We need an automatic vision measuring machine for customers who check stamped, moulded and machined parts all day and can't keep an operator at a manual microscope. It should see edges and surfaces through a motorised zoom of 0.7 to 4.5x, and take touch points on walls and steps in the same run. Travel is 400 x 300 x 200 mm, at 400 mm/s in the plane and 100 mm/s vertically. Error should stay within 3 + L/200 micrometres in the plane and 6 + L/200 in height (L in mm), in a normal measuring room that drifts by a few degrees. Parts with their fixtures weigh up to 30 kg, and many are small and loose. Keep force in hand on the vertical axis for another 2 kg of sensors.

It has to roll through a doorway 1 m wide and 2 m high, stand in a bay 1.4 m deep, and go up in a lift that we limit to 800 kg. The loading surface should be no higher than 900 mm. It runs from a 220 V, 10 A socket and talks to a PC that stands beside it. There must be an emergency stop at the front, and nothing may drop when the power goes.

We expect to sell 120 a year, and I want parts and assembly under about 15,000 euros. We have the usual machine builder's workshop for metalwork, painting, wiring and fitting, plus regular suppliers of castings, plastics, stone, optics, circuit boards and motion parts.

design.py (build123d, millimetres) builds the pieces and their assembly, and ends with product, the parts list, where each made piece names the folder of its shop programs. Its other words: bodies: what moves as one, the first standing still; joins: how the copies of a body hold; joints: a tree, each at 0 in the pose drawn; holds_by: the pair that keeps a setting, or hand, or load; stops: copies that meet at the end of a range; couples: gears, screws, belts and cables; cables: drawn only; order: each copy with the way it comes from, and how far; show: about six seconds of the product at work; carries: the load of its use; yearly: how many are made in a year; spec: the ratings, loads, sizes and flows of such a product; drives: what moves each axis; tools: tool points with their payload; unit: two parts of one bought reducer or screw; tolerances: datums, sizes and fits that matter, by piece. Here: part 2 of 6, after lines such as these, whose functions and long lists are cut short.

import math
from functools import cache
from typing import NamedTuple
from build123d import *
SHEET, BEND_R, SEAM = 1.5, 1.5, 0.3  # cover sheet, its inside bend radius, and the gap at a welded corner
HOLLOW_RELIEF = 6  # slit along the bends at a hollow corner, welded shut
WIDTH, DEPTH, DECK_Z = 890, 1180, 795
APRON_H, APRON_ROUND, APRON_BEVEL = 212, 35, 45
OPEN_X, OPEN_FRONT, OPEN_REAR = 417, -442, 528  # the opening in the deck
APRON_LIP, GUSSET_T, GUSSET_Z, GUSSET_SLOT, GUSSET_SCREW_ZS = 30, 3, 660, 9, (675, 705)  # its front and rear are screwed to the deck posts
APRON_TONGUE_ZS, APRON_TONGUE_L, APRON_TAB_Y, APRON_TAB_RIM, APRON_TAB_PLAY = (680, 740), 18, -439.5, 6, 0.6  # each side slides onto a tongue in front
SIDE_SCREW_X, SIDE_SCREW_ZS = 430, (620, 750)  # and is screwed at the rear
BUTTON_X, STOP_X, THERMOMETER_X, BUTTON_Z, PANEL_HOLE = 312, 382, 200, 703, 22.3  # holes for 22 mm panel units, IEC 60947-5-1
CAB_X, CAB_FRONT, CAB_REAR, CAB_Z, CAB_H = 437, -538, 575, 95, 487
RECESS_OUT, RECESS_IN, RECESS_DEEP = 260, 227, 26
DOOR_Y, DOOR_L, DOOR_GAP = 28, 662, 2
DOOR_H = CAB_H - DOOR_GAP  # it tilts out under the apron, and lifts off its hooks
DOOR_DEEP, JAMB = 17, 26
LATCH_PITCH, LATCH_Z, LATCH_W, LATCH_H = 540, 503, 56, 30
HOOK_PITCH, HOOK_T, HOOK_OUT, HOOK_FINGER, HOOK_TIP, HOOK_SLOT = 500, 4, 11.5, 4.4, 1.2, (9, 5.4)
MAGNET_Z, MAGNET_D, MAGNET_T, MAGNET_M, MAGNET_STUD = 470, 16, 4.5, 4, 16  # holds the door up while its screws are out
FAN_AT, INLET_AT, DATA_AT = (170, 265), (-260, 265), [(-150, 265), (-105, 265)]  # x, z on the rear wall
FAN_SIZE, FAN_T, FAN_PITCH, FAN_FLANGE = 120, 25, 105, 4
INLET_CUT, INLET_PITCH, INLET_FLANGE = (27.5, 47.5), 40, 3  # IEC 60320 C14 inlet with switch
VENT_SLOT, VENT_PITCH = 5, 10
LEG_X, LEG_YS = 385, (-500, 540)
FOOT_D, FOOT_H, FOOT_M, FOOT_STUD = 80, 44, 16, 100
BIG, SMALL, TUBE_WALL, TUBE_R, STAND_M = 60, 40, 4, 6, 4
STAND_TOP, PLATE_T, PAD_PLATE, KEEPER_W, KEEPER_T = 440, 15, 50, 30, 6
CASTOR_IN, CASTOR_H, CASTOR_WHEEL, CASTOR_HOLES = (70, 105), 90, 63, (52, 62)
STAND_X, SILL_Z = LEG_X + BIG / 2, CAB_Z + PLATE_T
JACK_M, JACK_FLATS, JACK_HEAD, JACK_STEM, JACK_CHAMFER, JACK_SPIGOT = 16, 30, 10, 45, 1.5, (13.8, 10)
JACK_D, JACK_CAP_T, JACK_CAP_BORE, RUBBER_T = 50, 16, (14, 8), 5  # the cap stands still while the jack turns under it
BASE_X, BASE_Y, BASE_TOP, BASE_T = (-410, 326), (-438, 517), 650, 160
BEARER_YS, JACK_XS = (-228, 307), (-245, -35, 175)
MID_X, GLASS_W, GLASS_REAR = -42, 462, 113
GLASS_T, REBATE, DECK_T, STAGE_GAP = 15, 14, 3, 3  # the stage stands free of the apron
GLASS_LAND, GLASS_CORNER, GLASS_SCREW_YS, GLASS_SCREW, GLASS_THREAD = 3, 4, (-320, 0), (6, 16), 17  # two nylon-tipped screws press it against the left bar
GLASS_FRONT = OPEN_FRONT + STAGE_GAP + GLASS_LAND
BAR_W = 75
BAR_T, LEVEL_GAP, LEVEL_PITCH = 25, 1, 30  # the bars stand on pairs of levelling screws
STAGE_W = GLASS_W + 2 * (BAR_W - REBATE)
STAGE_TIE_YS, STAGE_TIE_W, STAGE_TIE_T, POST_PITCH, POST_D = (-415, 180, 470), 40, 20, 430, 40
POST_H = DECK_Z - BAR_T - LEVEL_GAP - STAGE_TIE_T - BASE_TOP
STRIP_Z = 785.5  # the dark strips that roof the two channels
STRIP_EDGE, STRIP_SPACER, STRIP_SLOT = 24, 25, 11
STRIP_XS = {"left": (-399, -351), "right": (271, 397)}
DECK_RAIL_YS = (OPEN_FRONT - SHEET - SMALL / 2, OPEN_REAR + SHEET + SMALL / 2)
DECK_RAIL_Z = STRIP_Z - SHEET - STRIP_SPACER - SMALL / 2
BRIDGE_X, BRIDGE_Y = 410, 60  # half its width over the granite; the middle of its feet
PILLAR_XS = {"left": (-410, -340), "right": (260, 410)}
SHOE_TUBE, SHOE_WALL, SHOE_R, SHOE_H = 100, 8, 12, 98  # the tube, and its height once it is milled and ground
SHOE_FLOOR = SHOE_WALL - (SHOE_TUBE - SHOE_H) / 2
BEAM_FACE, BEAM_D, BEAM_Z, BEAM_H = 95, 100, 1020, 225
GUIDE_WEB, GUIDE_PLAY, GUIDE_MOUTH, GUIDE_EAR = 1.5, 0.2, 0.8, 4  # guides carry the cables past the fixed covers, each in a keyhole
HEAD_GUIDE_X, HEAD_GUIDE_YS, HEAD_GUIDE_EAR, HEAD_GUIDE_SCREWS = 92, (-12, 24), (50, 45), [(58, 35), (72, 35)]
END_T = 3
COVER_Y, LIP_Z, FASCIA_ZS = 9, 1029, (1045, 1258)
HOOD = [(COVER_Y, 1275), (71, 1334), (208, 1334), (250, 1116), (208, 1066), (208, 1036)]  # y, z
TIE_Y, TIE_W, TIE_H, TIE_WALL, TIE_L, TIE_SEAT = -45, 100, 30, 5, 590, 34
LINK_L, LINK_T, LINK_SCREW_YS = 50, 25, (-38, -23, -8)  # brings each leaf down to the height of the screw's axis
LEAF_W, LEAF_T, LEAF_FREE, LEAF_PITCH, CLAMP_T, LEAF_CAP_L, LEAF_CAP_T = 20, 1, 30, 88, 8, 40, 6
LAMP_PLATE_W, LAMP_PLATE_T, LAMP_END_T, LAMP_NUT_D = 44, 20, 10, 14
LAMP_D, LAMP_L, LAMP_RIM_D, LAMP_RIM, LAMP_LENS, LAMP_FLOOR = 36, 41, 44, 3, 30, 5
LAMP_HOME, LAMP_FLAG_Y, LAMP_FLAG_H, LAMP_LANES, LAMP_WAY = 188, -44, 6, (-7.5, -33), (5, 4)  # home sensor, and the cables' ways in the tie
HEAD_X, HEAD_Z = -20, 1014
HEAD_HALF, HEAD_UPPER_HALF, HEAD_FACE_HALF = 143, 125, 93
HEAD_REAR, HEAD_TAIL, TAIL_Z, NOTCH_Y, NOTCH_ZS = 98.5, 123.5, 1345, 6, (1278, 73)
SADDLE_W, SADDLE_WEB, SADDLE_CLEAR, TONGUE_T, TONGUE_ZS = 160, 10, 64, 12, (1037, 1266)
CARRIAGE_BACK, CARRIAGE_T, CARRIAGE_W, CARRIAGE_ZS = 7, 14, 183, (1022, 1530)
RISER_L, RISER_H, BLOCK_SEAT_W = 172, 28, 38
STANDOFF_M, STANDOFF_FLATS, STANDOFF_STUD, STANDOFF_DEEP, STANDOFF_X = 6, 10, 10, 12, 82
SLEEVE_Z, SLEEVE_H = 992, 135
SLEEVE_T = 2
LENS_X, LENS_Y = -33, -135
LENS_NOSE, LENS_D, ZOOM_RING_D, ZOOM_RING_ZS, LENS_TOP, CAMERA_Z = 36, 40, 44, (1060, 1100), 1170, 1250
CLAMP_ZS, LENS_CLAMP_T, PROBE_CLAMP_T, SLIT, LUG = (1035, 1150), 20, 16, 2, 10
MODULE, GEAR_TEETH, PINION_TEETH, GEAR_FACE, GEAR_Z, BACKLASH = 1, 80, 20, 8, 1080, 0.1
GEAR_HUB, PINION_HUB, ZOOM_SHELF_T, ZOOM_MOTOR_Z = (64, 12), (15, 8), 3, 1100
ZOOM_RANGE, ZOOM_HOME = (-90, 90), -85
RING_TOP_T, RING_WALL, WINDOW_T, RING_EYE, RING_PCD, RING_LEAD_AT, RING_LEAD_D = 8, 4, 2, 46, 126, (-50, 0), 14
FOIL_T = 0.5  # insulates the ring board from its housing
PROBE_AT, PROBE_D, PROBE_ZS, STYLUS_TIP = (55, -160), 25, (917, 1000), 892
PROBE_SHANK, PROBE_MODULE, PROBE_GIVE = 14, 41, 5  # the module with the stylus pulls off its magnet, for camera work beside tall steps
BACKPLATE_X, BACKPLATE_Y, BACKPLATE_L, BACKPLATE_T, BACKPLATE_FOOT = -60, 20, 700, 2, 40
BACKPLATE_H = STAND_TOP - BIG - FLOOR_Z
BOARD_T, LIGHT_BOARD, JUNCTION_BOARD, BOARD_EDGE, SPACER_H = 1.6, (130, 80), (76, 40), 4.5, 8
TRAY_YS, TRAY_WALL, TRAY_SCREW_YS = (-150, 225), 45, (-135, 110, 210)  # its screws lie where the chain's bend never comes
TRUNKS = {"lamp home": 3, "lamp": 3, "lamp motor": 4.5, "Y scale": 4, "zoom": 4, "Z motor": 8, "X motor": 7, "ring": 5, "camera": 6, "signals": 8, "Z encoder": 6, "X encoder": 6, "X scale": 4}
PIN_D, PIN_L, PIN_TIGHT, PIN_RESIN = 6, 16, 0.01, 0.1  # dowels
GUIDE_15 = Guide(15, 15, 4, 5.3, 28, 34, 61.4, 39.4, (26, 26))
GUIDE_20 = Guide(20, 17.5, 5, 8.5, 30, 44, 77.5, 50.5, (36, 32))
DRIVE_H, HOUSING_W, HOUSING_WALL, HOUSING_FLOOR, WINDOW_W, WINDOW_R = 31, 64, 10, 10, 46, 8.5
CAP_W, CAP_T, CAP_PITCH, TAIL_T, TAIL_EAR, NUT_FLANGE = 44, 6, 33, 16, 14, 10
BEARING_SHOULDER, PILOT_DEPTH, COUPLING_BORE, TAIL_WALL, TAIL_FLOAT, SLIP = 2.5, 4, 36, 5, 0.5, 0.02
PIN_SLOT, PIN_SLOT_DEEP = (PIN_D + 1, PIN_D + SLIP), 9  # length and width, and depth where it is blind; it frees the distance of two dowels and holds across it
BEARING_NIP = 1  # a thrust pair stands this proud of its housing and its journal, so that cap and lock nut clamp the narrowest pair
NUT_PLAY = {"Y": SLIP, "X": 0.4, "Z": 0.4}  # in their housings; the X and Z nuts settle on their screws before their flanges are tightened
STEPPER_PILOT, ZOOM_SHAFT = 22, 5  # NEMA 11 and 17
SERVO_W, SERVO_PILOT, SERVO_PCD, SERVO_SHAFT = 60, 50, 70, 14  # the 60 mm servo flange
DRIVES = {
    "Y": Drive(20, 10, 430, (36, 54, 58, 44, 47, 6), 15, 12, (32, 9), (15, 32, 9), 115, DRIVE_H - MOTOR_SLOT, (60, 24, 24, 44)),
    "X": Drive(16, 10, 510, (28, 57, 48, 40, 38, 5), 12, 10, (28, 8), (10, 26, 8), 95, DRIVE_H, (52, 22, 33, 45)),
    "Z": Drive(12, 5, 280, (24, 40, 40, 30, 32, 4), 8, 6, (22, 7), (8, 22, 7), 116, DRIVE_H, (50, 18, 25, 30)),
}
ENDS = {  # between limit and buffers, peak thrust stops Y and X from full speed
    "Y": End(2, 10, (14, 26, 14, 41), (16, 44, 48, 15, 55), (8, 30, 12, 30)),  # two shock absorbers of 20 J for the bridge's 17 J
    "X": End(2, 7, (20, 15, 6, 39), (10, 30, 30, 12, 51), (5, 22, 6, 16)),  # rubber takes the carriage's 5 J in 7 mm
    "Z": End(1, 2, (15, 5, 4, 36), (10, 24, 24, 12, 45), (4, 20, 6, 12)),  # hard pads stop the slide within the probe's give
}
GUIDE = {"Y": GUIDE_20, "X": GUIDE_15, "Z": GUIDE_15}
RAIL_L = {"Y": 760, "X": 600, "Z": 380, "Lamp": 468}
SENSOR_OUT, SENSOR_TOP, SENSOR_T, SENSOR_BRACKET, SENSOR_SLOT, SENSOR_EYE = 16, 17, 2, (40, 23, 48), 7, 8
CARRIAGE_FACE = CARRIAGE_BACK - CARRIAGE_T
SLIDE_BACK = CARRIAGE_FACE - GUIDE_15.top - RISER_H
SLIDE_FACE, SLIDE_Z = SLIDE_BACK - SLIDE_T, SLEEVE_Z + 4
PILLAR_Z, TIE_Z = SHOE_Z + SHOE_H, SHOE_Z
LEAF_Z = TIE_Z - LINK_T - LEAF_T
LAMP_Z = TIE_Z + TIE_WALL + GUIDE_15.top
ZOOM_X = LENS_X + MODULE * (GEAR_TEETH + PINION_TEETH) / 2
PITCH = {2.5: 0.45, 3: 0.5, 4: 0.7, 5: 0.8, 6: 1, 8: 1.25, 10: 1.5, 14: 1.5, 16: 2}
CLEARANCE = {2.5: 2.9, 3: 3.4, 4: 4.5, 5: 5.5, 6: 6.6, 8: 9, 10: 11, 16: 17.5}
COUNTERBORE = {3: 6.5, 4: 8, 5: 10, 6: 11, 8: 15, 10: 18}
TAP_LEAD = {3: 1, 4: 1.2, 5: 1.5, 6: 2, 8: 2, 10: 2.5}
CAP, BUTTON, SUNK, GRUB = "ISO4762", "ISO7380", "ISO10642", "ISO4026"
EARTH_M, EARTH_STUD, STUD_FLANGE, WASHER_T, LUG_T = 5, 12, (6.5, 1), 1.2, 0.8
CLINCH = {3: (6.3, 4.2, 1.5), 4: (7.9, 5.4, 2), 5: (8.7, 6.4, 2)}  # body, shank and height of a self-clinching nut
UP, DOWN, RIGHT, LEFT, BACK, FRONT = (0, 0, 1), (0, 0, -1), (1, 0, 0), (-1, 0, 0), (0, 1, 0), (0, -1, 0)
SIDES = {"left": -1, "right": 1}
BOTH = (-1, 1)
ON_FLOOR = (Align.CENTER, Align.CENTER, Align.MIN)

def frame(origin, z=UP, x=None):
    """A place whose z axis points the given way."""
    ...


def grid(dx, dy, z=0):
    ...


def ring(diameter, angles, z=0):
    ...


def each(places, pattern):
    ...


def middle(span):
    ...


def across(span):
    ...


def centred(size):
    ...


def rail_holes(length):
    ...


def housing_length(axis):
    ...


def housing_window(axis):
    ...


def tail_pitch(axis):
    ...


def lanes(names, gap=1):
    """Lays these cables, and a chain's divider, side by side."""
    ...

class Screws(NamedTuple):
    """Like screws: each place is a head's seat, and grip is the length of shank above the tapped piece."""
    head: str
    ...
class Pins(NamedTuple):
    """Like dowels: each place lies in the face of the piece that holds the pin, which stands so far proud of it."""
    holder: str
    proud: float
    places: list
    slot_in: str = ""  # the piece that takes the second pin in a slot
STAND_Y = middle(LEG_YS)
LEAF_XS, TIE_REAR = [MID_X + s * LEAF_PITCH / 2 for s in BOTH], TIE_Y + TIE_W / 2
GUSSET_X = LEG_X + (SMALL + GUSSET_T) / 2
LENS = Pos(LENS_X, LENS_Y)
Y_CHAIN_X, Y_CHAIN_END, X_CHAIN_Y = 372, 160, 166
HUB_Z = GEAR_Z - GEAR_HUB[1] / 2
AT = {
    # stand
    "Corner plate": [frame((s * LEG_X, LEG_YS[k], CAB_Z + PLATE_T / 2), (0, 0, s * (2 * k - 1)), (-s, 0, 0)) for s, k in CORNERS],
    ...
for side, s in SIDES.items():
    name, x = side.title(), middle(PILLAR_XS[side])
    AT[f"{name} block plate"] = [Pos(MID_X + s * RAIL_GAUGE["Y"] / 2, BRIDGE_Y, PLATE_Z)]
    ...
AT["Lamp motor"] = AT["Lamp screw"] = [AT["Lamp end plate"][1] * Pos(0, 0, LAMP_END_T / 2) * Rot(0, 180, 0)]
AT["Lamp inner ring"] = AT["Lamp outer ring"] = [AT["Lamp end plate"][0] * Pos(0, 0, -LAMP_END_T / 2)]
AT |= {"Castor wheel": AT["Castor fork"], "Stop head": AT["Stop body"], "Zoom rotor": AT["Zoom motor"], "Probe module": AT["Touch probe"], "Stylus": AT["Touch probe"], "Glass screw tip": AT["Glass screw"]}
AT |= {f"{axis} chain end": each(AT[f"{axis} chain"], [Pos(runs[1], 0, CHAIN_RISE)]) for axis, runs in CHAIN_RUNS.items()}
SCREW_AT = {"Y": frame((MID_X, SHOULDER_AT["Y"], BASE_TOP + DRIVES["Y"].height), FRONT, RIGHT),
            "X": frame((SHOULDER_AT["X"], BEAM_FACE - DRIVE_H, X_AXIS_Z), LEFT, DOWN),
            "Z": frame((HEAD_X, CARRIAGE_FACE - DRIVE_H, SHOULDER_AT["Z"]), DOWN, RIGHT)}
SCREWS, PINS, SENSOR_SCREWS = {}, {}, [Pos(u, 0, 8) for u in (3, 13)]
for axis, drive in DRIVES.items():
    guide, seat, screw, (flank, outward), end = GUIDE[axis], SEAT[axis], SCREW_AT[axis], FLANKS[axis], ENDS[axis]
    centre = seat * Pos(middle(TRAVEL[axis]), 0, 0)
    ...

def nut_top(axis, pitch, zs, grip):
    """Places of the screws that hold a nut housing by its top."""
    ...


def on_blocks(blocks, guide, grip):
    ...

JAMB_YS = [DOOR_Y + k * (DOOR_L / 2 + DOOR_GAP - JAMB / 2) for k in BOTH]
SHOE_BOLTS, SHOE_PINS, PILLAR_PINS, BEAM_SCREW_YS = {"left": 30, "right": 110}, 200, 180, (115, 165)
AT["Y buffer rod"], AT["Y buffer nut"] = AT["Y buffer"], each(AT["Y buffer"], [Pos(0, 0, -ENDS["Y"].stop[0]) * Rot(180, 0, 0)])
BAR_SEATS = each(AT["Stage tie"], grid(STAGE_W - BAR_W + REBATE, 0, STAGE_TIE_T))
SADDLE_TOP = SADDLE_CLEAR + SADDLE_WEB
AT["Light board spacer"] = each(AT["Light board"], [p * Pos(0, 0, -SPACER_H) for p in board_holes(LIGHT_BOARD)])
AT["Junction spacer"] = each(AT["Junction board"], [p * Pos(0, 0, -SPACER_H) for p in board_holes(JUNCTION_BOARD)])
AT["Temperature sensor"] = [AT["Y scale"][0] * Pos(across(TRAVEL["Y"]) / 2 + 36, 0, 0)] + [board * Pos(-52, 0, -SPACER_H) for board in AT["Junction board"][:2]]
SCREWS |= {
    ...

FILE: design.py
    "Head guide screw": Screws(BUTTON, 4, 12, GUIDE_EAR, [Pos(HEAD_X + s * u, y, TONGUE_ZS[1] + TONGUE_T / 2 + GUIDE_EAR) for s in BOTH for u, y in HEAD_GUIDE_SCREWS]),
    "Chain arm screw": Screws(CAP, 4, 10, 2, each(AT["Chain arm"], [Pos(s * 10, BEAM_FACE - SADDLE_TOP + 5, 2) for s in BOTH])),
    "Strip screw": Screws(BUTTON, STAND_M, 35, SHEET + STRIP_SPACER, [Pos(middle(xs) + s * (across(xs) / 2 - 15), y, STRIP_Z) for xs in STRIP_XS.values() for s in BOTH for y in DECK_RAIL_YS]),
    "Apron screw": Screws(CAP, STAND_M, 8, GUSSET_T, [frame((s * (GUSSET_X + GUSSET_T / 2), y, z), (s, 0, 0)) for y in DECK_RAIL_YS for s in BOTH for z in GUSSET_SCREW_ZS]),
    "Apron side screw": Screws(BUTTON, 4, 8, SHEET, [frame((s * SIDE_SCREW_X, DEPTH / 2, z), BACK) for s in BOTH for z in SIDE_SCREW_ZS]),
    "Post screw": Screws(CAP, 10, 130, POST_H + 9, each(AT["Stage post"], [Pos(0, 0, POST_H + 9)])),
    "Stage bar screw": Screws(CAP, 6, 30, 18, each(BAR_SEATS, [Pos(0, 0, 18)])),
    "Levelling screw": Screws(GRUB, 6, 20, 0, each(BAR_SEATS, grid(LEVEL_PITCH, 0, 20))),  # a pair pushes where the bar screw between them pulls
    "Deck screw": Screws(SUNK, 3, 10, DECK_T, each(AT["Rear deck"], [Pos(s * (GLASS_W - REBATE) / 2, v, DECK_T) for s in BOTH for v in (-180, 0, 180)])),
    "Y block screw": Screws(CAP, 5, 20, 15, on_blocks(AT["Y block"], GUIDE_20, 15)),
    "Pillar screw": Screws(BUTTON, 8, 25, SHOE_FLOOR, [p * Rot(180, 0, 0) for side in SIDES for p in each(AT[f"{side.title()} pillar"], grid(SHOE_BOLTS[side], 130, -SHOE_FLOOR))]),
    "Shoe screw": Screws(CAP, 6, 20, 13, [p * Rot(180, 0, 0) for side in SIDES for p in each(AT[f"{side.title()} pillar"], grid(SHOE_BOLTS[side], 220, -SHOE_H - 13))]),
    "Tie screw": Screws(CAP, 6, 16, TIE_WALL, [Pos(MID_X + s * (TIE_L - TIE_SEAT) / 2, TIE_Y + v, TIE_Z + TIE_WALL) for s in BOTH for v in (-36, -12)]),
    "Leaf screw": Screws(SUNK, 5, 40, TIE_WALL + LINK_T + LEAF_T, [Pos(x, y, TIE_Z + TIE_WALL) for x in LEAF_XS for y in LINK_SCREW_YS]),
    "Y nut housing screw": Screws(CAP, 5, 18, LEAF_T + LEAF_CAP_T, each(AT["Leaf cap"], grid(0, LEAF_CAP_L / 2, LEAF_CAP_T))),
    "Lamp rail screw": Screws(CAP, 4, 14, 9.7, each(AT["Lamp rail"], [Pos(u, 0, 9.7) for u in rail_holes(RAIL_L["Lamp"])])),
    "Lamp end screw": Screws(CAP, 4, 14, TIE_WALL, [frame((p.position.X, TIE_Y + s * 28, TIE_Z), DOWN) for p in AT["Lamp end plate"] for s in BOTH]),
    "Lamp motor screw": Screws(CAP, 3, 10, 6, each(AT["Lamp motor"], grid(31, 31, 6))),
    "Lamp block screw": Screws(CAP, 4, 16, 12, on_blocks(AT["Lamp block"], GUIDE_15, 12)),
    "Lamp nut screw": Screws(CAP, 3, 10, 4, each(AT["Lamp nut"], grid(21, 0, 4))),
    "Lamp set screw": Screws(GRUB, 4, 6, 0, [frame((LENS_X, LENS_Y - LAMP_D / 2 - 6, LAMP_Z + LAMP_PLATE_T / 2), FRONT)]),
    "Lamp sensor screw": Screws(CAP, 4, 14, 8, each(AT["Lamp home sensor"], SENSOR_SCREWS)),
    "Lamp flag screw": Screws(CAP, 5, 16, LAMP_FLAG_H, each(AT["Lamp flag spacer"], [Pos(0, 0, LAMP_FLAG_H)])),  # its head trips the home sensor
    "Leg screw": Screws(CAP, 5, 14, END_T, [frame((s * (BRIDGE_X + END_T), y, z), (s, 0, 0)) for s in BOTH for y, z in ((120, 860), (120, 975))]),
    "Beam screw": Screws(CAP, 10, 120, 100, [Pos(middle(xs), y, BEAM_Z + 100) for xs in PILLAR_XS.values() for y in BEAM_SCREW_YS]),
    "Pan screw": Screws(BUTTON, 5, 12, SHEET, [frame((MID_X + u, BEAM_FACE + BEAM_D / 2, BEAM_Z - SHEET), DOWN) for u in (-240, 0, 240)]),
    "End plate screw": Screws(CAP, 5, 14, END_T, [frame((s * (BRIDGE_X + END_T), BEAM_FACE + v, z), (s, 0, 0)) for s in BOTH for v, z in ((20, 1060), (20, 1215), (65, 1140))]),
    "Fascia screw": Screws(CAP, 4, 10, END_T, [frame((s * (BRIDGE_X + END_T), COVER_Y + 19, middle(FASCIA_ZS) + k * 60), (s, 0, 0)) for s in BOTH for k in BOTH]),
    "Hood screw": Screws(CAP, 4, 10, END_T, [frame((s * (BRIDGE_X + END_T), y, HOOD[1][1] - 19), (s, 0, 0)) for s in BOTH for y in (100, 165)]),
    "Hood back screw": Screws(BUTTON, 4, 8, SHEET, [frame((u, HOOD[-1][0], HOOD[-1][1] + 10), BACK) for u in (-300, 0, 300)]),
    "End cap screw": Screws(BUTTON, 4, 10, SHEET, each(AT["Cap post"], [Pos(0, 0, WIDTH / 2 - BRIDGE_X - END_T)])),
    "X block screw": Screws(CAP, 4, 35, 31, on_blocks(AT["X block"], GUIDE_15, 31)),
    "X nut housing screw": Screws(CAP, 5, 14, 4.5, nut_top("X", 38, (22, 37), 4.5)),
    "Carriage screw": Screws(BUTTON, 6, 25, CARRIAGE_T, [frame((HEAD_X + u, CARRIAGE_FACE, z), FRONT) for u in (-64, -20, 20, 64) for z in TONGUE_ZS]),
    "Head side screw": Screws(BUTTON, STANDOFF_M, 10, SHEET, each(AT["Side standoff"], [Pos(0, 0, HEAD_HALF - CARRIAGE_W / 2)])),
    "Head back screw": Screws(BUTTON, STANDOFF_M, 10, SHEET, each(AT["Back standoff"], [Pos(0, 0, HEAD_REAR - CARRIAGE_BACK)]) + each(AT["Tail standoff"], [Pos(0, 0, HEAD_TAIL - CARRIAGE_BACK)])),
    "Head tab screw": Screws(BUTTON, 4, 8, SHEET, each(AT["Head tab"], [Pos(0, 0, -SHEET) * Rot(180, 0, 0)])),
    "Z block screw": Screws(CAP, 4, 25, 21, on_blocks(AT["Z block"], GUIDE_15, 21)),
    "Slide screw": Screws(CAP, 5, 18, 8, each(AT["Riser"], [Pos(u, 0, RISER_H + 8) for u in (-55, 0, 55)])),
    "Z nut housing screw": Screws(CAP, 4, 16, 9, nut_top("Z", 38, (8, 22), 9)),
    "Lens clamp screw": Screws(CAP, 5, 18, 8, [frame((LENS_X + s * 18, SLIDE_FACE + 8, z), BACK) for z in CLAMP_ZS for s in BOTH]),
    "Lens pinch screw": Screws(CAP, 4, 20, LUG + SLIT / 2, each(AT["Lens clamp"], [frame((LUG, -LENS_D / 2 - 14, 0), RIGHT)])),
    "Probe clamp screw": Screws(CAP, 5, 18, 8, [frame((HEAD_X + u, SLIDE_FACE + 8, PROBE_ZS[1] + PROBE_CLAMP_T / 2), BACK) for u in (37, 53)]),
    "Probe pinch screw": Screws(CAP, 4, 20, LUG + SLIT / 2, each(AT["Probe clamp"], [frame((LUG, -PROBE_SHANK / 2 - 12, 0), RIGHT)])),
    "Zoom bracket screw": Screws(CAP, 3, 12, 9, [frame((ZOOM_X + s * 9, SLIDE_FACE + 9, ZOOM_MOTOR_Z + 24), BACK) for s in BOTH]),
    "Zoom motor screw": Screws(CAP, 2.5, 6, ZOOM_SHELF_T, each(AT["Zoom motor"], grid(23, 23, ZOOM_SHELF_T))),
    "Gear set screw": Screws(GRUB, 5, 10, 0, [LENS * Rot(0, 0, 180 - ZOOM_HOME) * frame((ZOOM_RING_D / 2 + 10, 0, HUB_Z), RIGHT)]),
    "Gear flag screw": Screws(CAP, 5, 14, 0, [LENS * Rot(0, 0, 90 - ZOOM_HOME) * frame((ZOOM_RING_D / 2 + 14, 0, HUB_Z), RIGHT)]),  # a second set screw, whose head trips the home sensor
    "Zoom sensor screw": Screws(CAP, 4, 16, 8, each(AT["Zoom home sensor"], SENSOR_SCREWS)),
    "Pinion set screw": Screws(GRUB, 3, 4, 0, each(AT["Zoom pinion"], [frame((ZOOM_SHAFT / 2 + 4, 0, GEAR_FACE + PINION_HUB[1] / 2), RIGHT)])),
    "Sleeve screw": Screws(BUTTON, 5, 10, SLEEVE_T, [frame((HEAD_X + u, SLIDE_BACK + SLEEVE_T, SLEEVE_Z + 18), BACK) for u in (-48, 18)]),
    "Ring light screw": Screws(BUTTON, 4, 8, SLEEVE_T, each(AT["Ring light body"], ring(84, (30, 150, 270), SLEEVE_T))),
    "Ring board screw": Screws(CAP, 3, 6, BOARD_T + FOIL_T, each(AT["Ring board"], ring(RING_PCD, (22.5, 112.5, 202.5, 292.5), BOARD_T))),
}
PINS |= {  # pins in granite are potted in resin once their pieces are set square
    **{f"{axis} block pin": Pins(holder, 6, each(AT[f"{axis} block"][1::2], [frame((0, (GUIDE[axis].block_w + PIN_D) / 2, GUIDE[axis].top), DOWN)])) for axis, holder in (("Y", "Left block plate"), ("X", "Saddle"))},
    "Carriage pin": Pins("Carriage plate", 8, [frame((HEAD_X, CARRIAGE_BACK, z), BACK) for z in TONGUE_ZS], "Saddle"),
    "Slide pin": Pins("Riser", 7, [riser * Pos(s * 28, 0, RISER_H) for riser, s in zip(AT["Riser"], BOTH)]),
}
for side in ("Left", "Right"):
    pillar = AT[f"{side} pillar"]
    PINS |= {f"{side} shoe pin": Pins(f"{side} block plate", 6, each(pillar, grid(0, SHOE_PINS, -SHOE_H)), f"{side} shoe"),
             f"{side} pillar pin": Pins(f"{side} pillar", 6, [p * Rot(180, 0, 0) for p in each(pillar, grid(0, PILLAR_PINS))]),
             f"{side} beam pin": Pins(f"{side} pillar", 7, each(pillar, [Pos(0, middle(BEAM_SCREW_YS) - BRIDGE_Y, BEAM_Z - PILLAR_Z)]))}
AT |= {name: screws.places for name, screws in SCREWS.items()}
AT |= {name: each(pins.places, [Pos(0, 0, pins.proud - PIN_L)]) for name, pins in PINS.items()}
AT["Strip spacer"] = each(AT["Strip screw"], [Pos(0, 0, -SHEET - STRIP_SPACER)])
AT["Flag nut"] = each(AT["Gear flag screw"], [Pos(0, 0, (GEAR_HUB[0] - ZOOM_RING_D) / 2 - SCREWS["Gear flag screw"].length)])
CLINCHED = {  # nut: its screw, and the sheet that it is pressed into
    "Floor nut": ("Backplate screw", "Floor pan", SHEET), "Tray nut": ("Y chain screw", "Chain tray", SHEET), "Fascia nut": ("Fascia screw", "Beam fascia", SHEET),
    "Hood nut": ("Hood screw", "Beam hood", SHEET), "Pan nut": ("Hood back screw", "Beam pan", SHEET),
    "Apron nut": ("Apron side screw", "Apron rear", SHEET), "Arm nut": ("X chain end screw", "Chain arm", 2),
    **{f"{unit} nut": (f"{unit} screw", "Backplate", BACKPLATE_T) for unit in ("Drive", "DIN rail", "Light board")}}
for nut, (screw, _, t) in (CLINCHED | {f"{unit} nut": (f"{unit} screw", None, 0) for unit in ("Fan", "Inlet")}).items():
    AT[nut] = each(AT[screw], [Pos(0, 0, -SCREWS[screw].grip - t) * Rot(180, 0, 0)])


# ---------------------------------------------------------------- features that many pieces share

def block(xs, ys, zs, mode=Mode.ADD):
    with Locations((middle(xs), middle(ys), middle(zs))):
        Box(abs(across(xs)), abs(across(ys)), abs(across(zs)), mode=mode)


def rod(d, zs, at=(0, 0), mode=Mode.ADD):
    with Locations((*at, middle(zs))):
        Cylinder(d / 2, abs(across(zs)), mode=mode)


def turned(profile):
    """The solid that a profile of (radius, z) sweeps about z."""
    return Solid.revolve(Face(Wire.make_polygon([(r, 0, z) for r, z in profile])), 360, Axis.Z)


def seen_from(piece, places):
    return [AT[piece][0].inverse() * p for p in places]


def reaching(part, piece, name):
    """The places, in the piece's own frame, of those screws whose shank enters it."""
    box, screws = part.part.bounding_box(), SCREWS[name]
    inside = lambda p: all(low - 0.01 <= v <= high + 0.01 for low, v, high in zip(box.min, p, box.max))
    return [p for p in seen_from(piece, screws.places) if any(inside((p * Pos(0, 0, -k / 2)).position) for k in range(1, 2 * screws.length))]


def clear(part, piece, *names):
    """Clearance holes for these screws, counterbored or countersunk where the head lies under the face."""
    tools = []
    for name in names:
        head, d, length, grip, _ = SCREWS[name]
        r = CLEARANCE[d] / 2
        for p in reaching(part, piece, name):
            if head == SUNK:
                top = [(r, r - 1.12 * d), (1.12 * d, 0), (0, 0)]
            elif part.part.is_inside((p * Pos(0, 0, 0.5)).position):
                top = [(r, 0), (COUNTERBORE[d] / 2, 0), (COUNTERBORE[d] / 2, 150), (0, 150)]
            else:
                top = [(r, 0), (0, 0)]
            tools.append(turned([(0, -grip), (r, -grip), *top]).moved(p))
    add(tools, mode=Mode.SUBTRACT)


def tapped_hole(part, place, d, depth, above=0):
    """A thread at its major diameter; a blind one ends in its tap drill, three pitches deeper."""
    core, end = (d - PITCH[d]) / 2, depth + 3 * PITCH[d]
    tip = end + 0.6 * core
    if part.part.is_inside((place * Pos(0, 0, -tip - 1)).position):
        return turned([(0, above), (d / 2, above), (d / 2, -depth), (core, -depth), (core, -end), (0, -tip)]).moved(place)
    return turned([(0, above), (d / 2, above), (d / 2, -tip - 1), (0, -tip - 1)]).moved(place)


def tap(part, piece, *names):
    """Tapped holes for these screws; the tap's lead ends beyond their tips."""
    add([tapped_hole(part, p * Pos(0, 0, -SCREWS[name].grip), SCREWS[name].d, SCREWS[name].length - SCREWS[name].grip + TAP_LEAD[SCREWS[name].d])
         for name in names for p in reaching(part, piece, name)], mode=Mode.SUBTRACT)


def bore(piece, places, d, zs):
    """Plain holes at places in the machine, from z to z along each."""
    add([Solid.make_cylinder(d / 2, across(zs), Plane.XY.offset(zs[0])).moved(p) for p in seen_from(piece, places)], mode=Mode.SUBTRACT)


def slots(part, piece, name, length, angle=0):
    """Clearance holes drawn out to this length, so that the piece can be set."""
    screws = SCREWS[name]
    with BuildSketch(mode=Mode.PRIVATE) as slot:
        SlotOverall(length, CLEARANCE[screws.d], rotation=angle)
    add([Solid.extrude(slot.face(), (0, 0, -screws.grip)).moved(p) for p in reaching(part, piece, name)], mode=Mode.SUBTRACT)


def set_screw_holes(piece, *names):
    for name in names:
        bore(piece, AT[name], SCREWS[name].d, (-SCREWS[name].length - 1, 3))


PIN_DRILL = PIN_D - 0.2


def pin_holes(part, piece):
    """Reamed holes for the dowels that this piece holds, and for those that it slips onto."""
    tools, inside = [], lambda place, depth: part.part.is_inside((place * Pos(0, 0, -depth)).position)
    tight = PIN_D + PIN_RESIN if piece in GRANITE_SCREWS else PIN_D - PIN_TIGHT
    for pins in PINS.values():
        for p in seen_from(piece, pins.places[:1] if pins.slot_in == piece else pins.places):
            for place, d, depth in ((p, tight, PIN_L - pins.proud + 1), (p * Rot(180, 0, 0), PIN_D + SLIP, pins.proud + 1)):
                tip = depth + 0.5 + 0.3 * PIN_DRILL
                floor = [(d / 2, -depth), (PIN_DRILL / 2, -depth), (PIN_DRILL / 2, -depth - 0.5), (0, -tip)] if inside(place, tip + 1) else [(d / 2, -tip - 1), (0, -tip - 1)]
                tools += [turned([(0, 0), (d / 2, 0), *floor]).moved(place)] * inside(place, 1)
    add(tools, mode=Mode.SUBTRACT)


def pin_slot_plane(name):
    """The mouth of the slot for the second of these dowels: x toward the first, z into the metal."""
    hole, slot = seen_from(PINS[name].slot_in, PINS[name].places)
    return Plane(slot.position, x_dir=hole.position - slot.position, z_dir=slot.z_axis.direction)

def keyholes(names):
    """Sketches a keyhole for each of these cables along x, its mouth toward +y."""
    with BuildSketch(mode=Mode.PRIVATE) as holes:
        for name, lane in lanes(names, GUIDE_WEB).items():
            with Locations((lane, 0)):
                Circle((TRUNKS[name] + GUIDE_PLAY) / 2)
                Rectangle(GUIDE_MOUTH * TRUNKS[name], TONGUE_T, align=(Align.CENTER, Align.MIN))
    return holes.sketch


def clinch_holes(piece):
    for nut, (screw, sheet, t) in CLINCHED.items():
        if sheet == piece:
            bore(piece, AT[nut], CLINCH[SCREWS[screw].d][1], (-t, 0))


def shifted(points, offsets, closed=False):
    """A polyline with each side moved to its left by its own offset."""
    points = [Vector(*p[:2]) for p in points]
    ends = points[1:] + points[:1] if closed else points[1:]
    ways = [(b - a).normalized() for a, b in zip(points, ends)]
    sides = [(Vector(-w.Y, w.X), offset) for w, offset in zip(ways, offsets)]
    pairs = zip(sides[-1:] + sides, sides) if closed else zip(sides[:1] + sides, sides + sides[-1:])
    out = []
    for p, ((m, a), (n, b)) in zip(points, pairs):
        turn = m.cross(n).Z
        out.append(p + m * a if abs(turn) < 1e-9 else p + Vector(a * n.Y - b * m.Y, b * m.X - a * n.X) / turn)
    return [(p.X, p.Y) for p in out]


def turn_at(a, b, c):
    """The angle in radians by which a polyline turns left at b."""
    u, v = Vector(*b[:2]) - Vector(*a[:2]), Vector(*c[:2]) - Vector(*b[:2])
    return math.atan2(u.cross(v).Z, u.dot(v))


def rounded(points, radii):
    """The edges of a polyline whose inner corners have these radii."""
    edges, start = [], Vector(*points[0][:2])
    for a, b, c, r in zip(points, points[1:], points[2:], radii):
        corner, half = Vector(*b[:2]), abs(turn_at(a, b, c)) / 2
        u, v = (corner - Vector(*a[:2])).normalized(), (Vector(*c[:2]) - corner).normalized()
        enter, leave = corner - u * r * math.tan(half), corner + v * r * math.tan(half)
        edges += [Edge.make_line(start, enter)] + ([Edge.make_tangent_arc(enter, u, leave)] if r else [])
        start = leave
    return edges + [Edge.make_line(start, Vector(*points[-1][:2]))]


def closed_face(*edges):
    face = Face(Wire(edges))
    return face if face.normal_at().Z > 0 else -face


def bent(points, t=SHEET, r=BEND_R):
    """The section of a bent sheet. The points follow one face, and the metal lies to their left; a third number is that bend's inside radius."""
    other = shifted(points, [t] * len(points))
    bends = [(b[2] if len(b) > 2 else r, turn_at(a, b, c) > 0) for a, b, c in zip(points, points[1:], points[2:])]
    return closed_face(*rounded(points, [r + t * left for r, left in bends]), Edge.make_line(points[-1][:2], other[-1]),
                       *rounded(other, [r + t * (not left) for r, left in bends]), Edge.make_line(points[0][:2], other[0]))


def setback(angle, t, r):
    return (r + t) * math.tan(math.radians(angle) / 2)


def flange(start, end, inward, legs, mitres=(0, 0), t=SHEET, r=BEND_R):
    """An edge flange from start to end of a sheet's outer face, folded inward by legs of (angle, outside length).
    A mitre is the tangent of half the corner that the flange meets there; a negative one is a hollow corner, where a slit lets the die end short."""
    start, end = Vector(start), Vector(end)
    place, length = Location(Plane(end, x_dir=start - end, z_dir=inward)), (end - start).length
    solids, lean, out, developed = [], 0, 0, 0
    ends = lambda out, developed: [(-s, length * (s > 0) + s * (k * (out if k > 0 else developed) - SEAM * bool(k))) for s, k in zip(BOTH, mitres[::-1])]
    for k, (angle, outside) in enumerate(legs):
        developed += math.radians(angle) * (r + t / 2)
        x0, x1 = [x + s * HOLLOW_RELIEF * (mitre < 0) for (s, x), mitre in zip(ends(out, developed), mitres[::-1])]
        hinge = Axis((0, 0, t + r), RIGHT)
        solids.append(Solid.revolve(Face(Wire.make_polygon([(x0, 0, 0), (x1, 0, 0), (x1, 0, t), (x0, 0, t)])), angle, hinge).moved(place))
        place = place * Pos(0, 0, t + r) * Rot(angle, 0, 0) * Pos(0, 0, -t - r)
        out += r * (math.sin(math.radians(lean + angle)) - math.sin(math.radians(lean)))
        lean += angle
        flat = outside - setback(angle, t, r) - (setback(legs[k + 1][0], t, r) if k + 1 < len(legs) else 0)
        (_, x0), (_, x1) = ends(out, developed)
        out, developed = out + flat * math.cos(math.radians(lean)), developed + flat
        (_, x2), (_, x3) = ends(out, developed)
        solids.append(Solid.extrude(Face(Wire.make_polygon([(x0, 0), (x1, 0), (x3, flat), (x2, flat)])), (0, 0, t)).moved(place))
        place = place * Pos(0, flat, 0)
    return solids


def tray(outline, flanges, plane=Plane.XY, short={}, t=SHEET, r=BEND_R):
    """A sheet whose outer face lies in the plane, with flanges (side number: legs) folded toward the plane's z.
    The outline runs anticlockwise; short gives how much a flange stops short of both ends of its side."""
    n = len(outline)
    flat = shifted(outline, [setback(flanges[k][0][0], t, r) if k in flanges else 0 for k in range(n)], closed=True)
    solids = [Solid.extrude(Face(Wire.make_polygon(flat)), (0, 0, t))]
    for k, legs in flanges.items():
        a, b = Vector(flat[k]), Vector(flat[(k + 1) % n])
        trim = (b - a).normalized() * short.get(k, 0)
        meets = lambda other, corner: other % n in flanges and k not in short and math.tan(turn_at(outline[corner - 1], outline[corner], outline[(corner + 1) % n]) / 2)
        solids += flange(a + trim, b - trim, UP, legs, (meets(k - 1, k), meets(k + 1, (k + 1) % n)), t, r)
    add([solid.moved(Location(plane)) for solid in solids])


def lowered(points, z):
    return [(p[0], p[1] - z, *p[2:]) for p in points]


def tube(width, height, length, wall=TUBE_WALL, r=TUBE_R):
    with BuildSketch() as section:
        RectangleRounded(width, height, r)
        RectangleRounded(width - 2 * wall, height - 2 * wall, r - wall, mode=Mode.SUBTRACT)
    extrude(section.sketch, amount=length / 2, both=True)


def hexagon(flats, zs):
    with BuildSketch(Plane.XY.offset(zs[0])) as section:
        RegularPolygon(flats / 2, 6, major_radius=False)
    extrude(section.sketch, amount=across(zs))


def stepped_bore(steps, lead_in=0.5):
    """Cuts a bore along z through (diameter, z from, z to), with a chamfer at the first step's mouth."""
    (d, mouth, floor), rest = steps[0], steps[1:]
    way = math.copysign(lead_in, floor - mouth)
    wall = [(d / 2 + lead_in, mouth), (d / 2, mouth + way), (d / 2, floor)] + [(d / 2, z) for d, *zs in rest for z in zs]
    add(turned([(0, mouth), *wall, (0, wall[-1][1])]), mode=Mode.SUBTRACT)


def gear_face(teeth):
    """Involute teeth of 20 degrees, one of them on +x."""
    pitch, angle = MODULE * teeth / 2, math.radians(20)
    base, tip, root = pitch * math.cos(angle), pitch + MODULE, pitch - 1.25 * MODULE
    involute = lambda r: math.tan(a := math.acos(min(base / r, 1))) - a
    half = lambda r: (math.pi * MODULE / 2 - BACKLASH) / (2 * pitch) + involute(pitch) - involute(r)
    low = max(base, root)
    radii, edges = [low + (tip - low) * k / 4 for k in range(5)], []
    for k in range(teeth):
        point = lambda r, a: Vector(r * math.cos(a + 2 * math.pi * k / teeth), r * math.sin(a + 2 * math.pi * k / teeth))
        gap = 2 * math.pi / teeth
        for s in BOTH:
            edges.append(Edge.make_spline([point(r, s * half(r)) for r in radii]))
            if low > root:
                edges.append(Edge.make_line(point(root, s * half(low)), point(low, s * half(low))))
        edges.append(Edge.make_three_point_arc(point(tip, -half(tip)), point(tip, 0), point(tip, half(tip))))
        edges.append(Edge.make_three_point_arc(point(root, half(low)), point(root, gap / 2), point(root, gap - half(low))))
    return closed_face(*edges)


# ---------------------------------------------------------------- stand

STAND_INSIDE = 2 * LEG_X - BIG


def vent(z):
    """A hole that lets a closed tube breathe while it is welded."""
    with Locations(frame((0, 0, z), BACK)):
        rod(5, (0, BIG), mode=Mode.SUBTRACT)


def flank_holes(part, size, zs):
    """Threads in both flanks of a tube, so that it serves on either side of the stand."""
    add([tapped_hole(part, frame((s * size / 2, 0, z), (s, 0, 0)), STAND_M, TUBE_WALL) for s in BOTH for z in zs], mode=Mode.SUBTRACT)


def make_leg():
    with BuildPart() as leg:
        tube(BIG, BIG, STAND_TOP - BIG - SILL_Z)
        vent(0)
    return leg.part


def make_sill():
    with BuildPart() as sill:
        tube(SMALL, SMALL, across(LEG_YS) - BIG)
        flank_holes(sill, SMALL, [y - STAND_Y for y in JAMB_YS])
        tap(sill, "Sill", "Floor screw")
    return sill.part


def make_end_rail():
    with BuildPart() as rail:
        tube(SMALL, SMALL, STAND_INSIDE)
        vent(0)
    return rail.part


def make_top_rail():
    with BuildPart() as rail:
        tube(BIG, BIG, across(LEG_YS) + BIG)
        flank_holes(rail, BIG, [y - STAND_Y for y in JAMB_YS])
    return rail.part


def make_bearer():
    with BuildPart() as bearer:
        tube(BIG, BIG, STAND_INSIDE)
        bore("Bearer", [Pos(x, BEARER_YS[0], STAND_TOP) for x in JACK_XS], JACK_M + 2, (-TUBE_WALL, 0))
        tap(bearer, "Bearer", "Backplate top screw")
    return bearer.part


def make_deck_post():
    with BuildPart() as post:
        tube(SMALL, SMALL, DECK_RAIL_Z - SMALL / 2 - STAND_TOP)
        flank_holes(post, SMALL, [z - AT["Deck post"][0].position.Z for z in GUSSET_SCREW_ZS])
    return post.part


def make_deck_rail():
    with BuildPart() as rail:
        tube(SMALL, SMALL, 2 * LEG_X + SMALL)
        tap(rail, "Deck rail", "Strip screw")
    return rail.part


def make_corner_plate():
    reach = tuple(CASTOR_IN[k] + CASTOR_HOLES[k] / 2 + 16 for k in (0, 1))
    with BuildPart() as plate:
        with BuildSketch():
            Polygon((-BIG / 2, -BIG / 2), (BIG / 2, -BIG / 2), (reach[0], CASTOR_IN[1] / 2), reach, (-BIG / 2, reach[1]), align=None)
            Circle(FOOT_M / 2, mode=Mode.SUBTRACT)
            with Locations(*each([Pos(*CASTOR_IN)], grid(*CASTOR_HOLES))):
                Circle(SCREWS["Castor screw"].d / 2, mode=Mode.SUBTRACT)
        extrude(amount=PLATE_T / 2, both=True)
    return plate.part


def make_pad_plate():
    with BuildPart() as plate:
        with BuildSketch():
            RectangleRounded(PAD_PLATE, PAD_PLATE - 6, 4)
            Circle(JACK_M / 2, mode=Mode.SUBTRACT)
        extrude(amount=PLATE_T)
    return plate.part


def make_latch_keeper():
    with BuildPart() as keeper:
        with BuildSketch():
            with Locations((0, (LATCH_Z - STAND_TOP + BIG / 2 - KEEPER_W / 2) / 2)):
                RectangleRounded(KEEPER_W, LATCH_Z - STAND_TOP + BIG / 2 + KEEPER_W / 2, 4)
            Circle(SCREWS["Latch screw"].d / 2, mode=Mode.SUBTRACT)
            with Locations((0, LATCH_Z - MAGNET_Z)):
                Circle(MAGNET_M / 2, mode=Mode.SUBTRACT)
        extrude(amount=KEEPER_T)
    return keeper.part


def make_door_hook():
    near, far = HOOK_OUT - HOOK_FINGER / 2, HOOK_OUT + HOOK_FINGER / 2
    with BuildPart() as hook:
        with BuildSketch():
            Polygon((-20, PLATE_T), (-20, 5), (-8, -7), (far, -7), (far, 0), (HOOK_OUT + HOOK_TIP / 2, 7), (HOOK_OUT - HOOK_TIP / 2, 7), (near, 0),
                    (4, 0), (4, PLATE_T), (4, PLATE_T + 25), (0, PLATE_T + 25), (0, PLATE_T), align=None)
        extrude(amount=HOOK_T / 2, both=True)
    return hook.part


def make_jack():
    with BuildPart() as jack:
        hexagon(JACK_FLATS, (-JACK_HEAD, 0))
        rod(JACK_M, (-JACK_HEAD - JACK_STEM, -JACK_HEAD))
        rod(JACK_SPIGOT[0], (0, JACK_SPIGOT[1]))
        ends = jack.edges().sort_by(Axis.Z)
        chamfer([ends[0], ends[-1]], JACK_CHAMFER)
    return jack.part


def make_jack_cap():
    """Stands in a socket of the granite, on the jack's greased spigot."""
    with BuildPart() as cap:
        rod(JACK_D, (-JACK_CAP_T, 0))
        chamfer(cap.edges().filter_by(GeomType.CIRCLE), 1)
        rod(JACK_CAP_BORE[0], (-JACK_CAP_T, JACK_CAP_BORE[1] - JACK_CAP_T), mode=Mode.SUBTRACT)
    return cap.part


def make_jack_rubber():
    with BuildPart() as rubber:
        rod(JACK_D - 2, (0, RUBBER_T))
    return rubber.part


# ---------------------------------------------------------------- cabinet and apron

def jamb(s, edge, way):
    """The step in a shell's side that the door lies in, from its free end outward."""
    x = s * (STAND_X + SHEET)
    return [(x, edge + way * JAMB), (x, edge), (s * CAB_X, edge)]


def make_front_shell():
    edge = DOOR_Y - DOOR_L / 2 - DOOR_GAP
    half = lambda s: jamb(s, edge, 1) + [(s * CAB_X, CAB_FRONT), (s * RECESS_OUT, CAB_FRONT), (s * RECESS_IN, CAB_FRONT + RECESS_DEEP)]
    with BuildPart() as shell:
        extrude(bent(half(-1) + half(1)[::-1]), amount=CAB_H)
        clear(shell, "Front shell", "Shell screw")
    return shell.part


def make_rear_shell():
    edge = DOOR_Y + DOOR_L / 2 + DOOR_GAP
    half = lambda s: jamb(s, edge, -1) + [(s * CAB_X, CAB_REAR)]
    with BuildPart() as shell:
        extrude(bent(half(1) + half(-1)[::-1]), amount=CAB_H)
        clear(shell, "Rear shell", "Shell screw", "Fan screw", "Inlet screw")
        with BuildSketch(Plane.XZ.offset(-CAB_REAR)):
            for k in range(-5, 6):
                with Locations((FAN_AT[0], FAN_AT[1] - CAB_Z + k * VENT_PITCH)):
                    SlotOverall(2 * round(math.sqrt((FAN_SIZE / 2 - 4) ** 2 - (k * VENT_PITCH) ** 2)), VENT_SLOT)
            with Locations((INLET_AT[0], INLET_AT[1] - CAB_Z)):
                RectangleRounded(*INLET_CUT, 1)
            with Locations(*lowered(DATA_AT, CAB_Z)):
                Circle(PANEL_HOLE / 2)
        extrude(amount=SHEET, mode=Mode.SUBTRACT)
    return shell.part


def make_door():
    with BuildPart() as door:
        tray([(-DOOR_L / 2, 0), (DOOR_L / 2, 0), (DOOR_L / 2, DOOR_H), (-DOOR_L / 2, DOOR_H)], {k: [(90, DOOR_DEEP)] for k in range(4)})
        with BuildSketch():
            with Locations((0, LATCH_Z - CAB_Z)), GridLocations(LATCH_PITCH, 1, 2, 1):
                RectangleRounded(LATCH_W - 6, LATCH_H - 6, 2)
        extrude(amount=SHEET, mode=Mode.SUBTRACT)
        for s in BOTH:  # slots for the hooks
            block([s * HOOK_PITCH / 2 + u for u in centred(HOOK_SLOT[0])], (0, SHEET), [CAB_X - STAND_X - HOOK_OUT + w for w in centred(HOOK_SLOT[1])], Mode.SUBTRACT)
    return door.part


def make_floor_pan():
    x, y = STAND_X - 5, (across(LEG_YS) - BIG) / 2 - 2
    with BuildPart() as pan:
        tray([(-x, -y), (x, -y), (x, y), (-x, y)], {0: [(90, 20)], 2: [(90, 20)]}, Plane.XY.rotated((180, 0, 0)), short={0: SMALL, 2: SMALL})
        clear(pan, "Floor pan", "Floor screw")
        clinch_holes("Floor pan")
        with BuildSketch():  # air inlet under the drives
            with Locations((-250, -100)), GridLocations(110, 2 * VENT_PITCH, 2, 12):
                SlotOverall(90, VENT_SLOT)
        extrude(amount=-SHEET, mode=Mode.SUBTRACT)
    return pan.part


def make_backplate():
    with BuildPart() as plate:
        section = bent([(0, -BACKPLATE_FOOT), (0, 0), (BACKPLATE_H, 0), (BACKPLATE_H, -BACKPLATE_FOOT)][::-1], BACKPLATE_T, 2)
        extrude(Plane.YZ * section, amount=BACKPLATE_L / 2, both=True)
        clear(plate, "Backplate", "Backplate screw", "Backplate top screw", "Supply screw")
        clinch_holes("Backplate")
        bore("Backplate", AT["Earth stud"], EARTH_M, (0, BACKPLATE_T))
    return plate.part


APRON_PROFILE = [(-DEPTH / 2, 0, APRON_ROUND - SHEET), (-DEPTH / 2, APRON_BEVEL - APRON_H), (APRON_BEVEL - DEPTH / 2, -APRON_H)]
BEND_OUT = BEND_R + SHEET


def apron_lip(y, way):
    """The lip that an end of the apron turns down into the opening, between the channels."""
    ends = [(MID_X + s * way * STAGE_W / 2, y - way * BEND_OUT, 0) for s in BOTH]
    add(flange(*ends, DOWN, [(90, APRON_LIP)]))


def make_apron_front():
    with BuildPart() as apron:
        extrude(Plane.YZ * bent([(OPEN_FRONT - BEND_OUT, 0), *APRON_PROFILE]), amount=WIDTH / 2 - SHEET - SEAM, both=True)
        for s in BOTH:  # the sides' top flanges reach forward to the round
            block((s * (OPEN_X - SEAM), s * WIDTH), (APRON_ROUND - DEPTH / 2 + 3, 0), (-BEND_OUT, 1), Mode.SUBTRACT)
        apron_lip(OPEN_FRONT, 1)
        bore("Apron front", AT["Reset button"] + AT["Stop guard"] + AT["Thermometer socket"], PANEL_HOLE, (-SHEET, 0))
    return apron.part


def make_apron_rear():
    with BuildPart() as apron:
        extrude(Plane.YZ * bent([(DEPTH / 2 - SHEET, -APRON_H), (DEPTH / 2 - SHEET, 0), (OPEN_REAR + BEND_OUT, 0)]), amount=WIDTH / 2 - BEND_OUT, both=True)
        for s in BOTH:
            block((s * (OPEN_X - SEAM), s * WIDTH), (0, DEPTH), (-BEND_OUT, 1), Mode.SUBTRACT)
        apron_lip(OPEN_REAR, -1)
        clinch_holes("Apron rear")
    return apron.part


def make_gusset(piece, outline):
    """Welded under the apron's deck; its slots set the gap to the stage."""
    with BuildPart() as gusset:
        with BuildSketch(Plane.YZ):
            Polygon(*lowered(outline, DECK_Z), align=None)
        extrude(amount=GUSSET_T / 2, both=True)
        slots(gusset, piece, "Apron screw", GUSSET_SLOT)
    return gusset.part


def make_front_gusset():
    front, top, rear, (low, high) = SHEET - DEPTH / 2, DECK_Z - SHEET, OPEN_FRONT - BEND_OUT - 1, APRON_TONGUE_ZS
    tip = rear + APRON_TONGUE_L
    tongue = [(rear, low), (tip - 6, low), (tip, low + 4), (tip, high - 4), (tip - 6, high), (rear, high)]
    return make_gusset("Front gusset", [(front, high), (front + 50, high), (DECK_RAIL_YS[0] - SMALL / 2, GUSSET_Z), (rear, GUSSET_Z), *tongue,
                                        (rear, top), (APRON_ROUND - DEPTH / 2, top), (front, DECK_Z - APRON_ROUND)])


def make_rear_gusset():
    front, top, rear = OPEN_REAR + BEND_OUT + 1, DECK_Z - SHEET, DEPTH / 2 - 2 * SHEET
    return make_gusset("Rear gusset", [(front, GUSSET_Z), (rear, GUSSET_Z), (rear, top - 3), (rear - 3, top), (front, top)])


def make_apron_tab():
    """Welded inside a side of the apron; it slides onto the front gusset's tongue."""
    with BuildPart() as tab:
        block((-GUSSET_T / 2 - APRON_TAB_RIM, WIDTH / 2 - SHEET - GUSSET_X), centred(across(APRON_TONGUE_ZS) + 2 * APRON_TAB_RIM), centred(GUSSET_T))
        Box(GUSSET_T + APRON_TAB_PLAY, across(APRON_TONGUE_ZS) + APRON_TAB_PLAY, GUSSET_T, mode=Mode.SUBTRACT)
    return tab.part


@cache
def make_apron_left():
    start, rear = APRON_ROUND - DEPTH / 2 + 3 + SEAM, DEPTH / 2 - BEND_OUT
    with BuildPart() as apron:
        outline = [(start, 0), *APRON_PROFILE, (rear, -APRON_H), (rear, 0)]
        extrude(Plane.YZ * closed_face(*rounded(outline, (APRON_ROUND, 0, 0, 0)), Edge.make_line(outline[-1], outline[0])), amount=SHEET)
        block((0, SHEET), centred(DEPTH), (-BEND_OUT, 0), Mode.SUBTRACT)
        add(flange((0, rear, -BEND_OUT), (0, start, -BEND_OUT), RIGHT, [(90, WIDTH / 2 - OPEN_X)]))
        add(flange((0, rear, -APRON_H), (0, rear, -BEND_OUT - 2), RIGHT, [(90, WIDTH / 2 - OPEN_X)]))
        clear(apron, "Apron left", "Apron side screw")
    return apron.part


def mirrored(shape):
    with BuildPart() as other:
        add(shape)
        mirror(about=Plane.YZ, mode=Mode.REPLACE)
    return other.part


def make_apron_right():
    return mirrored(make_apron_left())


def make_strip(side):
    half, name = across(STRIP_XS[side]) / 2, f"{side.title()} strip"
    length = across(DECK_RAIL_YS) + SMALL - 8
    with BuildPart() as strip:
        tray([(-half, -length / 2), (half, -length / 2), (half, length / 2), (-half, length / 2)], {1: [(90, STRIP_EDGE)], 3: [(90, STRIP_EDGE)]},
             Plane.XY.rotated((180, 0, 0)))
        slots(strip, name, "Strip screw", STRIP_SLOT)  # to centre it in the shoe
    return strip.part


def make_chain_tray():
    with BuildPart() as trough:
        width = 2 * (Y_CHAIN_X - BASE_X[1]) - SHEET
        extrude(Plane.XZ * bent([(width, 16), (width, 0), (SHEET, 0), (SHEET, TRAY_WALL)]), amount=across(TRAY_YS) / 2, both=True)
        clear(trough, "Chain tray", "Tray screw")
        clinch_holes("Chain tray")
    return trough.part


# ---------------------------------------------------------------- stage

def make_stage_post():
    with BuildPart() as post:
        add(turned([(CLEARANCE[10] / 2, 0), (POST_D / 2 - 1, 0), (POST_D / 2, 1), (POST_D / 2, POST_H - 1), (POST_D / 2 - 1, POST_H), (CLEARANCE[10] / 2, POST_H)]))
    return post.part


def make_stage_tie():
    with BuildPart() as tie:
        Box(STAGE_W, STAGE_TIE_W, STAGE_TIE_T, align=ON_FLOOR)
        clear(tie, "Stage tie", "Post screw")
        tap(tie, "Stage tie", "Stage bar screw")
    return tie.part


REBATE_R = 5.5


@cache
def make_left_stage_bar():
    with BuildPart() as bar:
        block((0, BAR_W), (OPEN_FRONT + STAGE_GAP, OPEN_REAR - STAGE_GAP), (-BAR_T, 0))
        block((BAR_W - REBATE, BAR_W), (GLASS_REAR - REBATE_R, OPEN_REAR), (-DECK_T, 0), Mode.SUBTRACT)
        with BuildSketch():  # the glass lies deeper than the rear deck, between closed ends
            with Locations((BAR_W - REBATE, GLASS_FRONT)):
                RectangleRounded(4 * REBATE, GLASS_REAR - GLASS_FRONT, REBATE_R, align=Align.MIN)
        extrude(amount=-GLASS_T, mode=Mode.SUBTRACT)
        clear(bar, "Left stage bar", "Stage bar screw")
        tap(bar, "Left stage bar", "Deck screw")
        bore("Left stage bar", AT["Levelling screw"], SCREWS["Levelling screw"].d, centred(2 * BAR_T))
    return bar.part


def make_right_stage_bar():
    m = GLASS_SCREW[0]
    with BuildPart() as bar:
        add(mirrored(make_left_stage_bar()))
        bore("Right stage bar", AT["Glass screw"], m, (0, BAR_W))  # the key comes from the channel
        bore("Right stage bar", AT["Glass screw"], CLEARANCE[m], (GLASS_THREAD + 1, BAR_W))
    return bar.part


def make_rear_deck():
    with BuildPart() as deck:
        Box(GLASS_W - 1, OPEN_REAR - STAGE_GAP - GLASS_REAR - 1, DECK_T, align=ON_FLOOR)
        clear(deck, "Rear deck", "Deck screw")
    return deck.part


# ---------------------------------------------------------------- the three screw drives: z along the screw, y off the seat

def make_drive_housing(axis):
    name, length, window, (outside, width) = f"{axis} drive housing", housing_length(axis), housing_window(axis), DRIVES[axis].bearing
    with BuildPart() as housing:
        block(centred(HOUSING_W), centred(2 * DRIVE_H), (-length, -BEARING_NIP))
        with BuildSketch(Plane.XZ.offset(DRIVE_H - HOUSING_FLOOR)):  # window for the lock nut and coupling
            with Locations((0, middle(window))):
                RectangleRounded(WINDOW_W, across(window), WINDOW_R)
        extrude(amount=-2 * DRIVE_H, mode=Mode.SUBTRACT)
        stepped_bore([(outside, -BEARING_NIP, -2 * width), (outside - 2 * BEARING_SHOULDER, -2 * width, window[1])])
        stepped_bore([(SERVO_PILOT, -length, PILOT_DEPTH - length), (COUPLING_BORE, PILOT_DEPTH - length, window[0] + 2)])
        clear(housing, name, f"{axis} housing screw")
        tap(housing, name, f"{axis} cap screw", f"{axis} motor screw")
        pin_holes(housing, name)
        if PINS[f"{axis} housing pin"].slot_in:
            with BuildSketch(pin_slot_plane(f"{axis} housing pin")):
                SlotOverall(*PIN_SLOT)
            extrude(amount=HOUSING_FLOOR, mode=Mode.SUBTRACT)
    return housing.part


def make_bearing_cap(axis):
    with BuildPart() as cap:
        with BuildSketch():
            RectangleRounded(CAP_W, CAP_W, (CAP_W - CAP_PITCH) / 2)
            Circle(DRIVES[axis].bearing[0] / 2 - BEARING_SHOULDER, mode=Mode.SUBTRACT)  # bears on the outer ring only
        extrude(amount=CAP_T)
        clear(cap, f"{axis} bearing cap", f"{axis} cap screw")
    return cap.part


def make_tail_block(axis):
    drive = DRIVES[axis]
    outside, foot = drive.tail[1], -drive.height
    neck, ear = outside / 2 + TAIL_WALL, tail_pitch(axis) / 2 + 5.5
    with BuildPart() as tail:
        with BuildSketch():
            half = [(ear, foot), (ear, foot + TAIL_EAR), (neck, foot + TAIL_EAR), (neck, neck - 6), (neck - 6, neck)]
            Polygon(*half, *[(-x, y) for x, y in half[::-1]], align=None)
        extrude(amount=TAIL_T)
        stepped_bore([(outside + SLIP, 0, drive.tail[2] + TAIL_FLOAT), (outside - 2 * BEARING_SHOULDER, drive.tail[2] + TAIL_FLOAT, TAIL_T)])  # the outer ring floats
        clear(tail, f"{axis} tail block", f"{axis} tail screw")
    return tail.part


def make_nut_housing(axis):
    drive, name = DRIVES[axis], f"{axis} nut housing"
    width, below, above, length = drive.nut_block
    with BuildPart() as housing:
        block(centred(width), (-below, above), (0, length))
        if axis == "Y":  # wings for the two leaves, which pull in the plane of the screw's axis
            block(centred(LEAF_PITCH + LEAF_W), (-below, LEAF_Z - SCREW_AT[axis].position.Z), (0, length))
        stepped_bore([(drive.nut[0] + NUT_PLAY[axis], 0, length)])
        tap(housing, name, f"{axis} nut screw", f"{axis} nut housing screw")
    return housing.part


def make_stop(axis):
    (t, heel, width, foot, height), (_, _, m, buffer_z) = ENDS[axis].stop, ENDS[axis].buffer
    with BuildPart() as stop:
        block((0, t), centred(width), (0, height))
        block((0, t + heel), centred(width), (0, foot))
        clear(stop, f"{axis} stop", f"{axis} stop screw")
        add(tapped_hole(stop, frame((0, 0, buffer_z), LEFT), m, t), mode=Mode.SUBTRACT)
    return stop.part


def make_sensor_bracket():
    length, reach, height = SENSOR_BRACKET
    with BuildPart() as bracket:
        extrude(Plane.YZ * bent([(0, height), (0, SENSOR_TOP), (reach, SENSOR_TOP)], SENSOR_T, 2), amount=length / 2, both=True)
        clear(bracket, "Y sensor bracket", "Y read head screw")
        slots(bracket, "Y sensor bracket", "Y bracket screw", SENSOR_SLOT, 90)  # to set the gap to scale or sensor
    return bracket.part
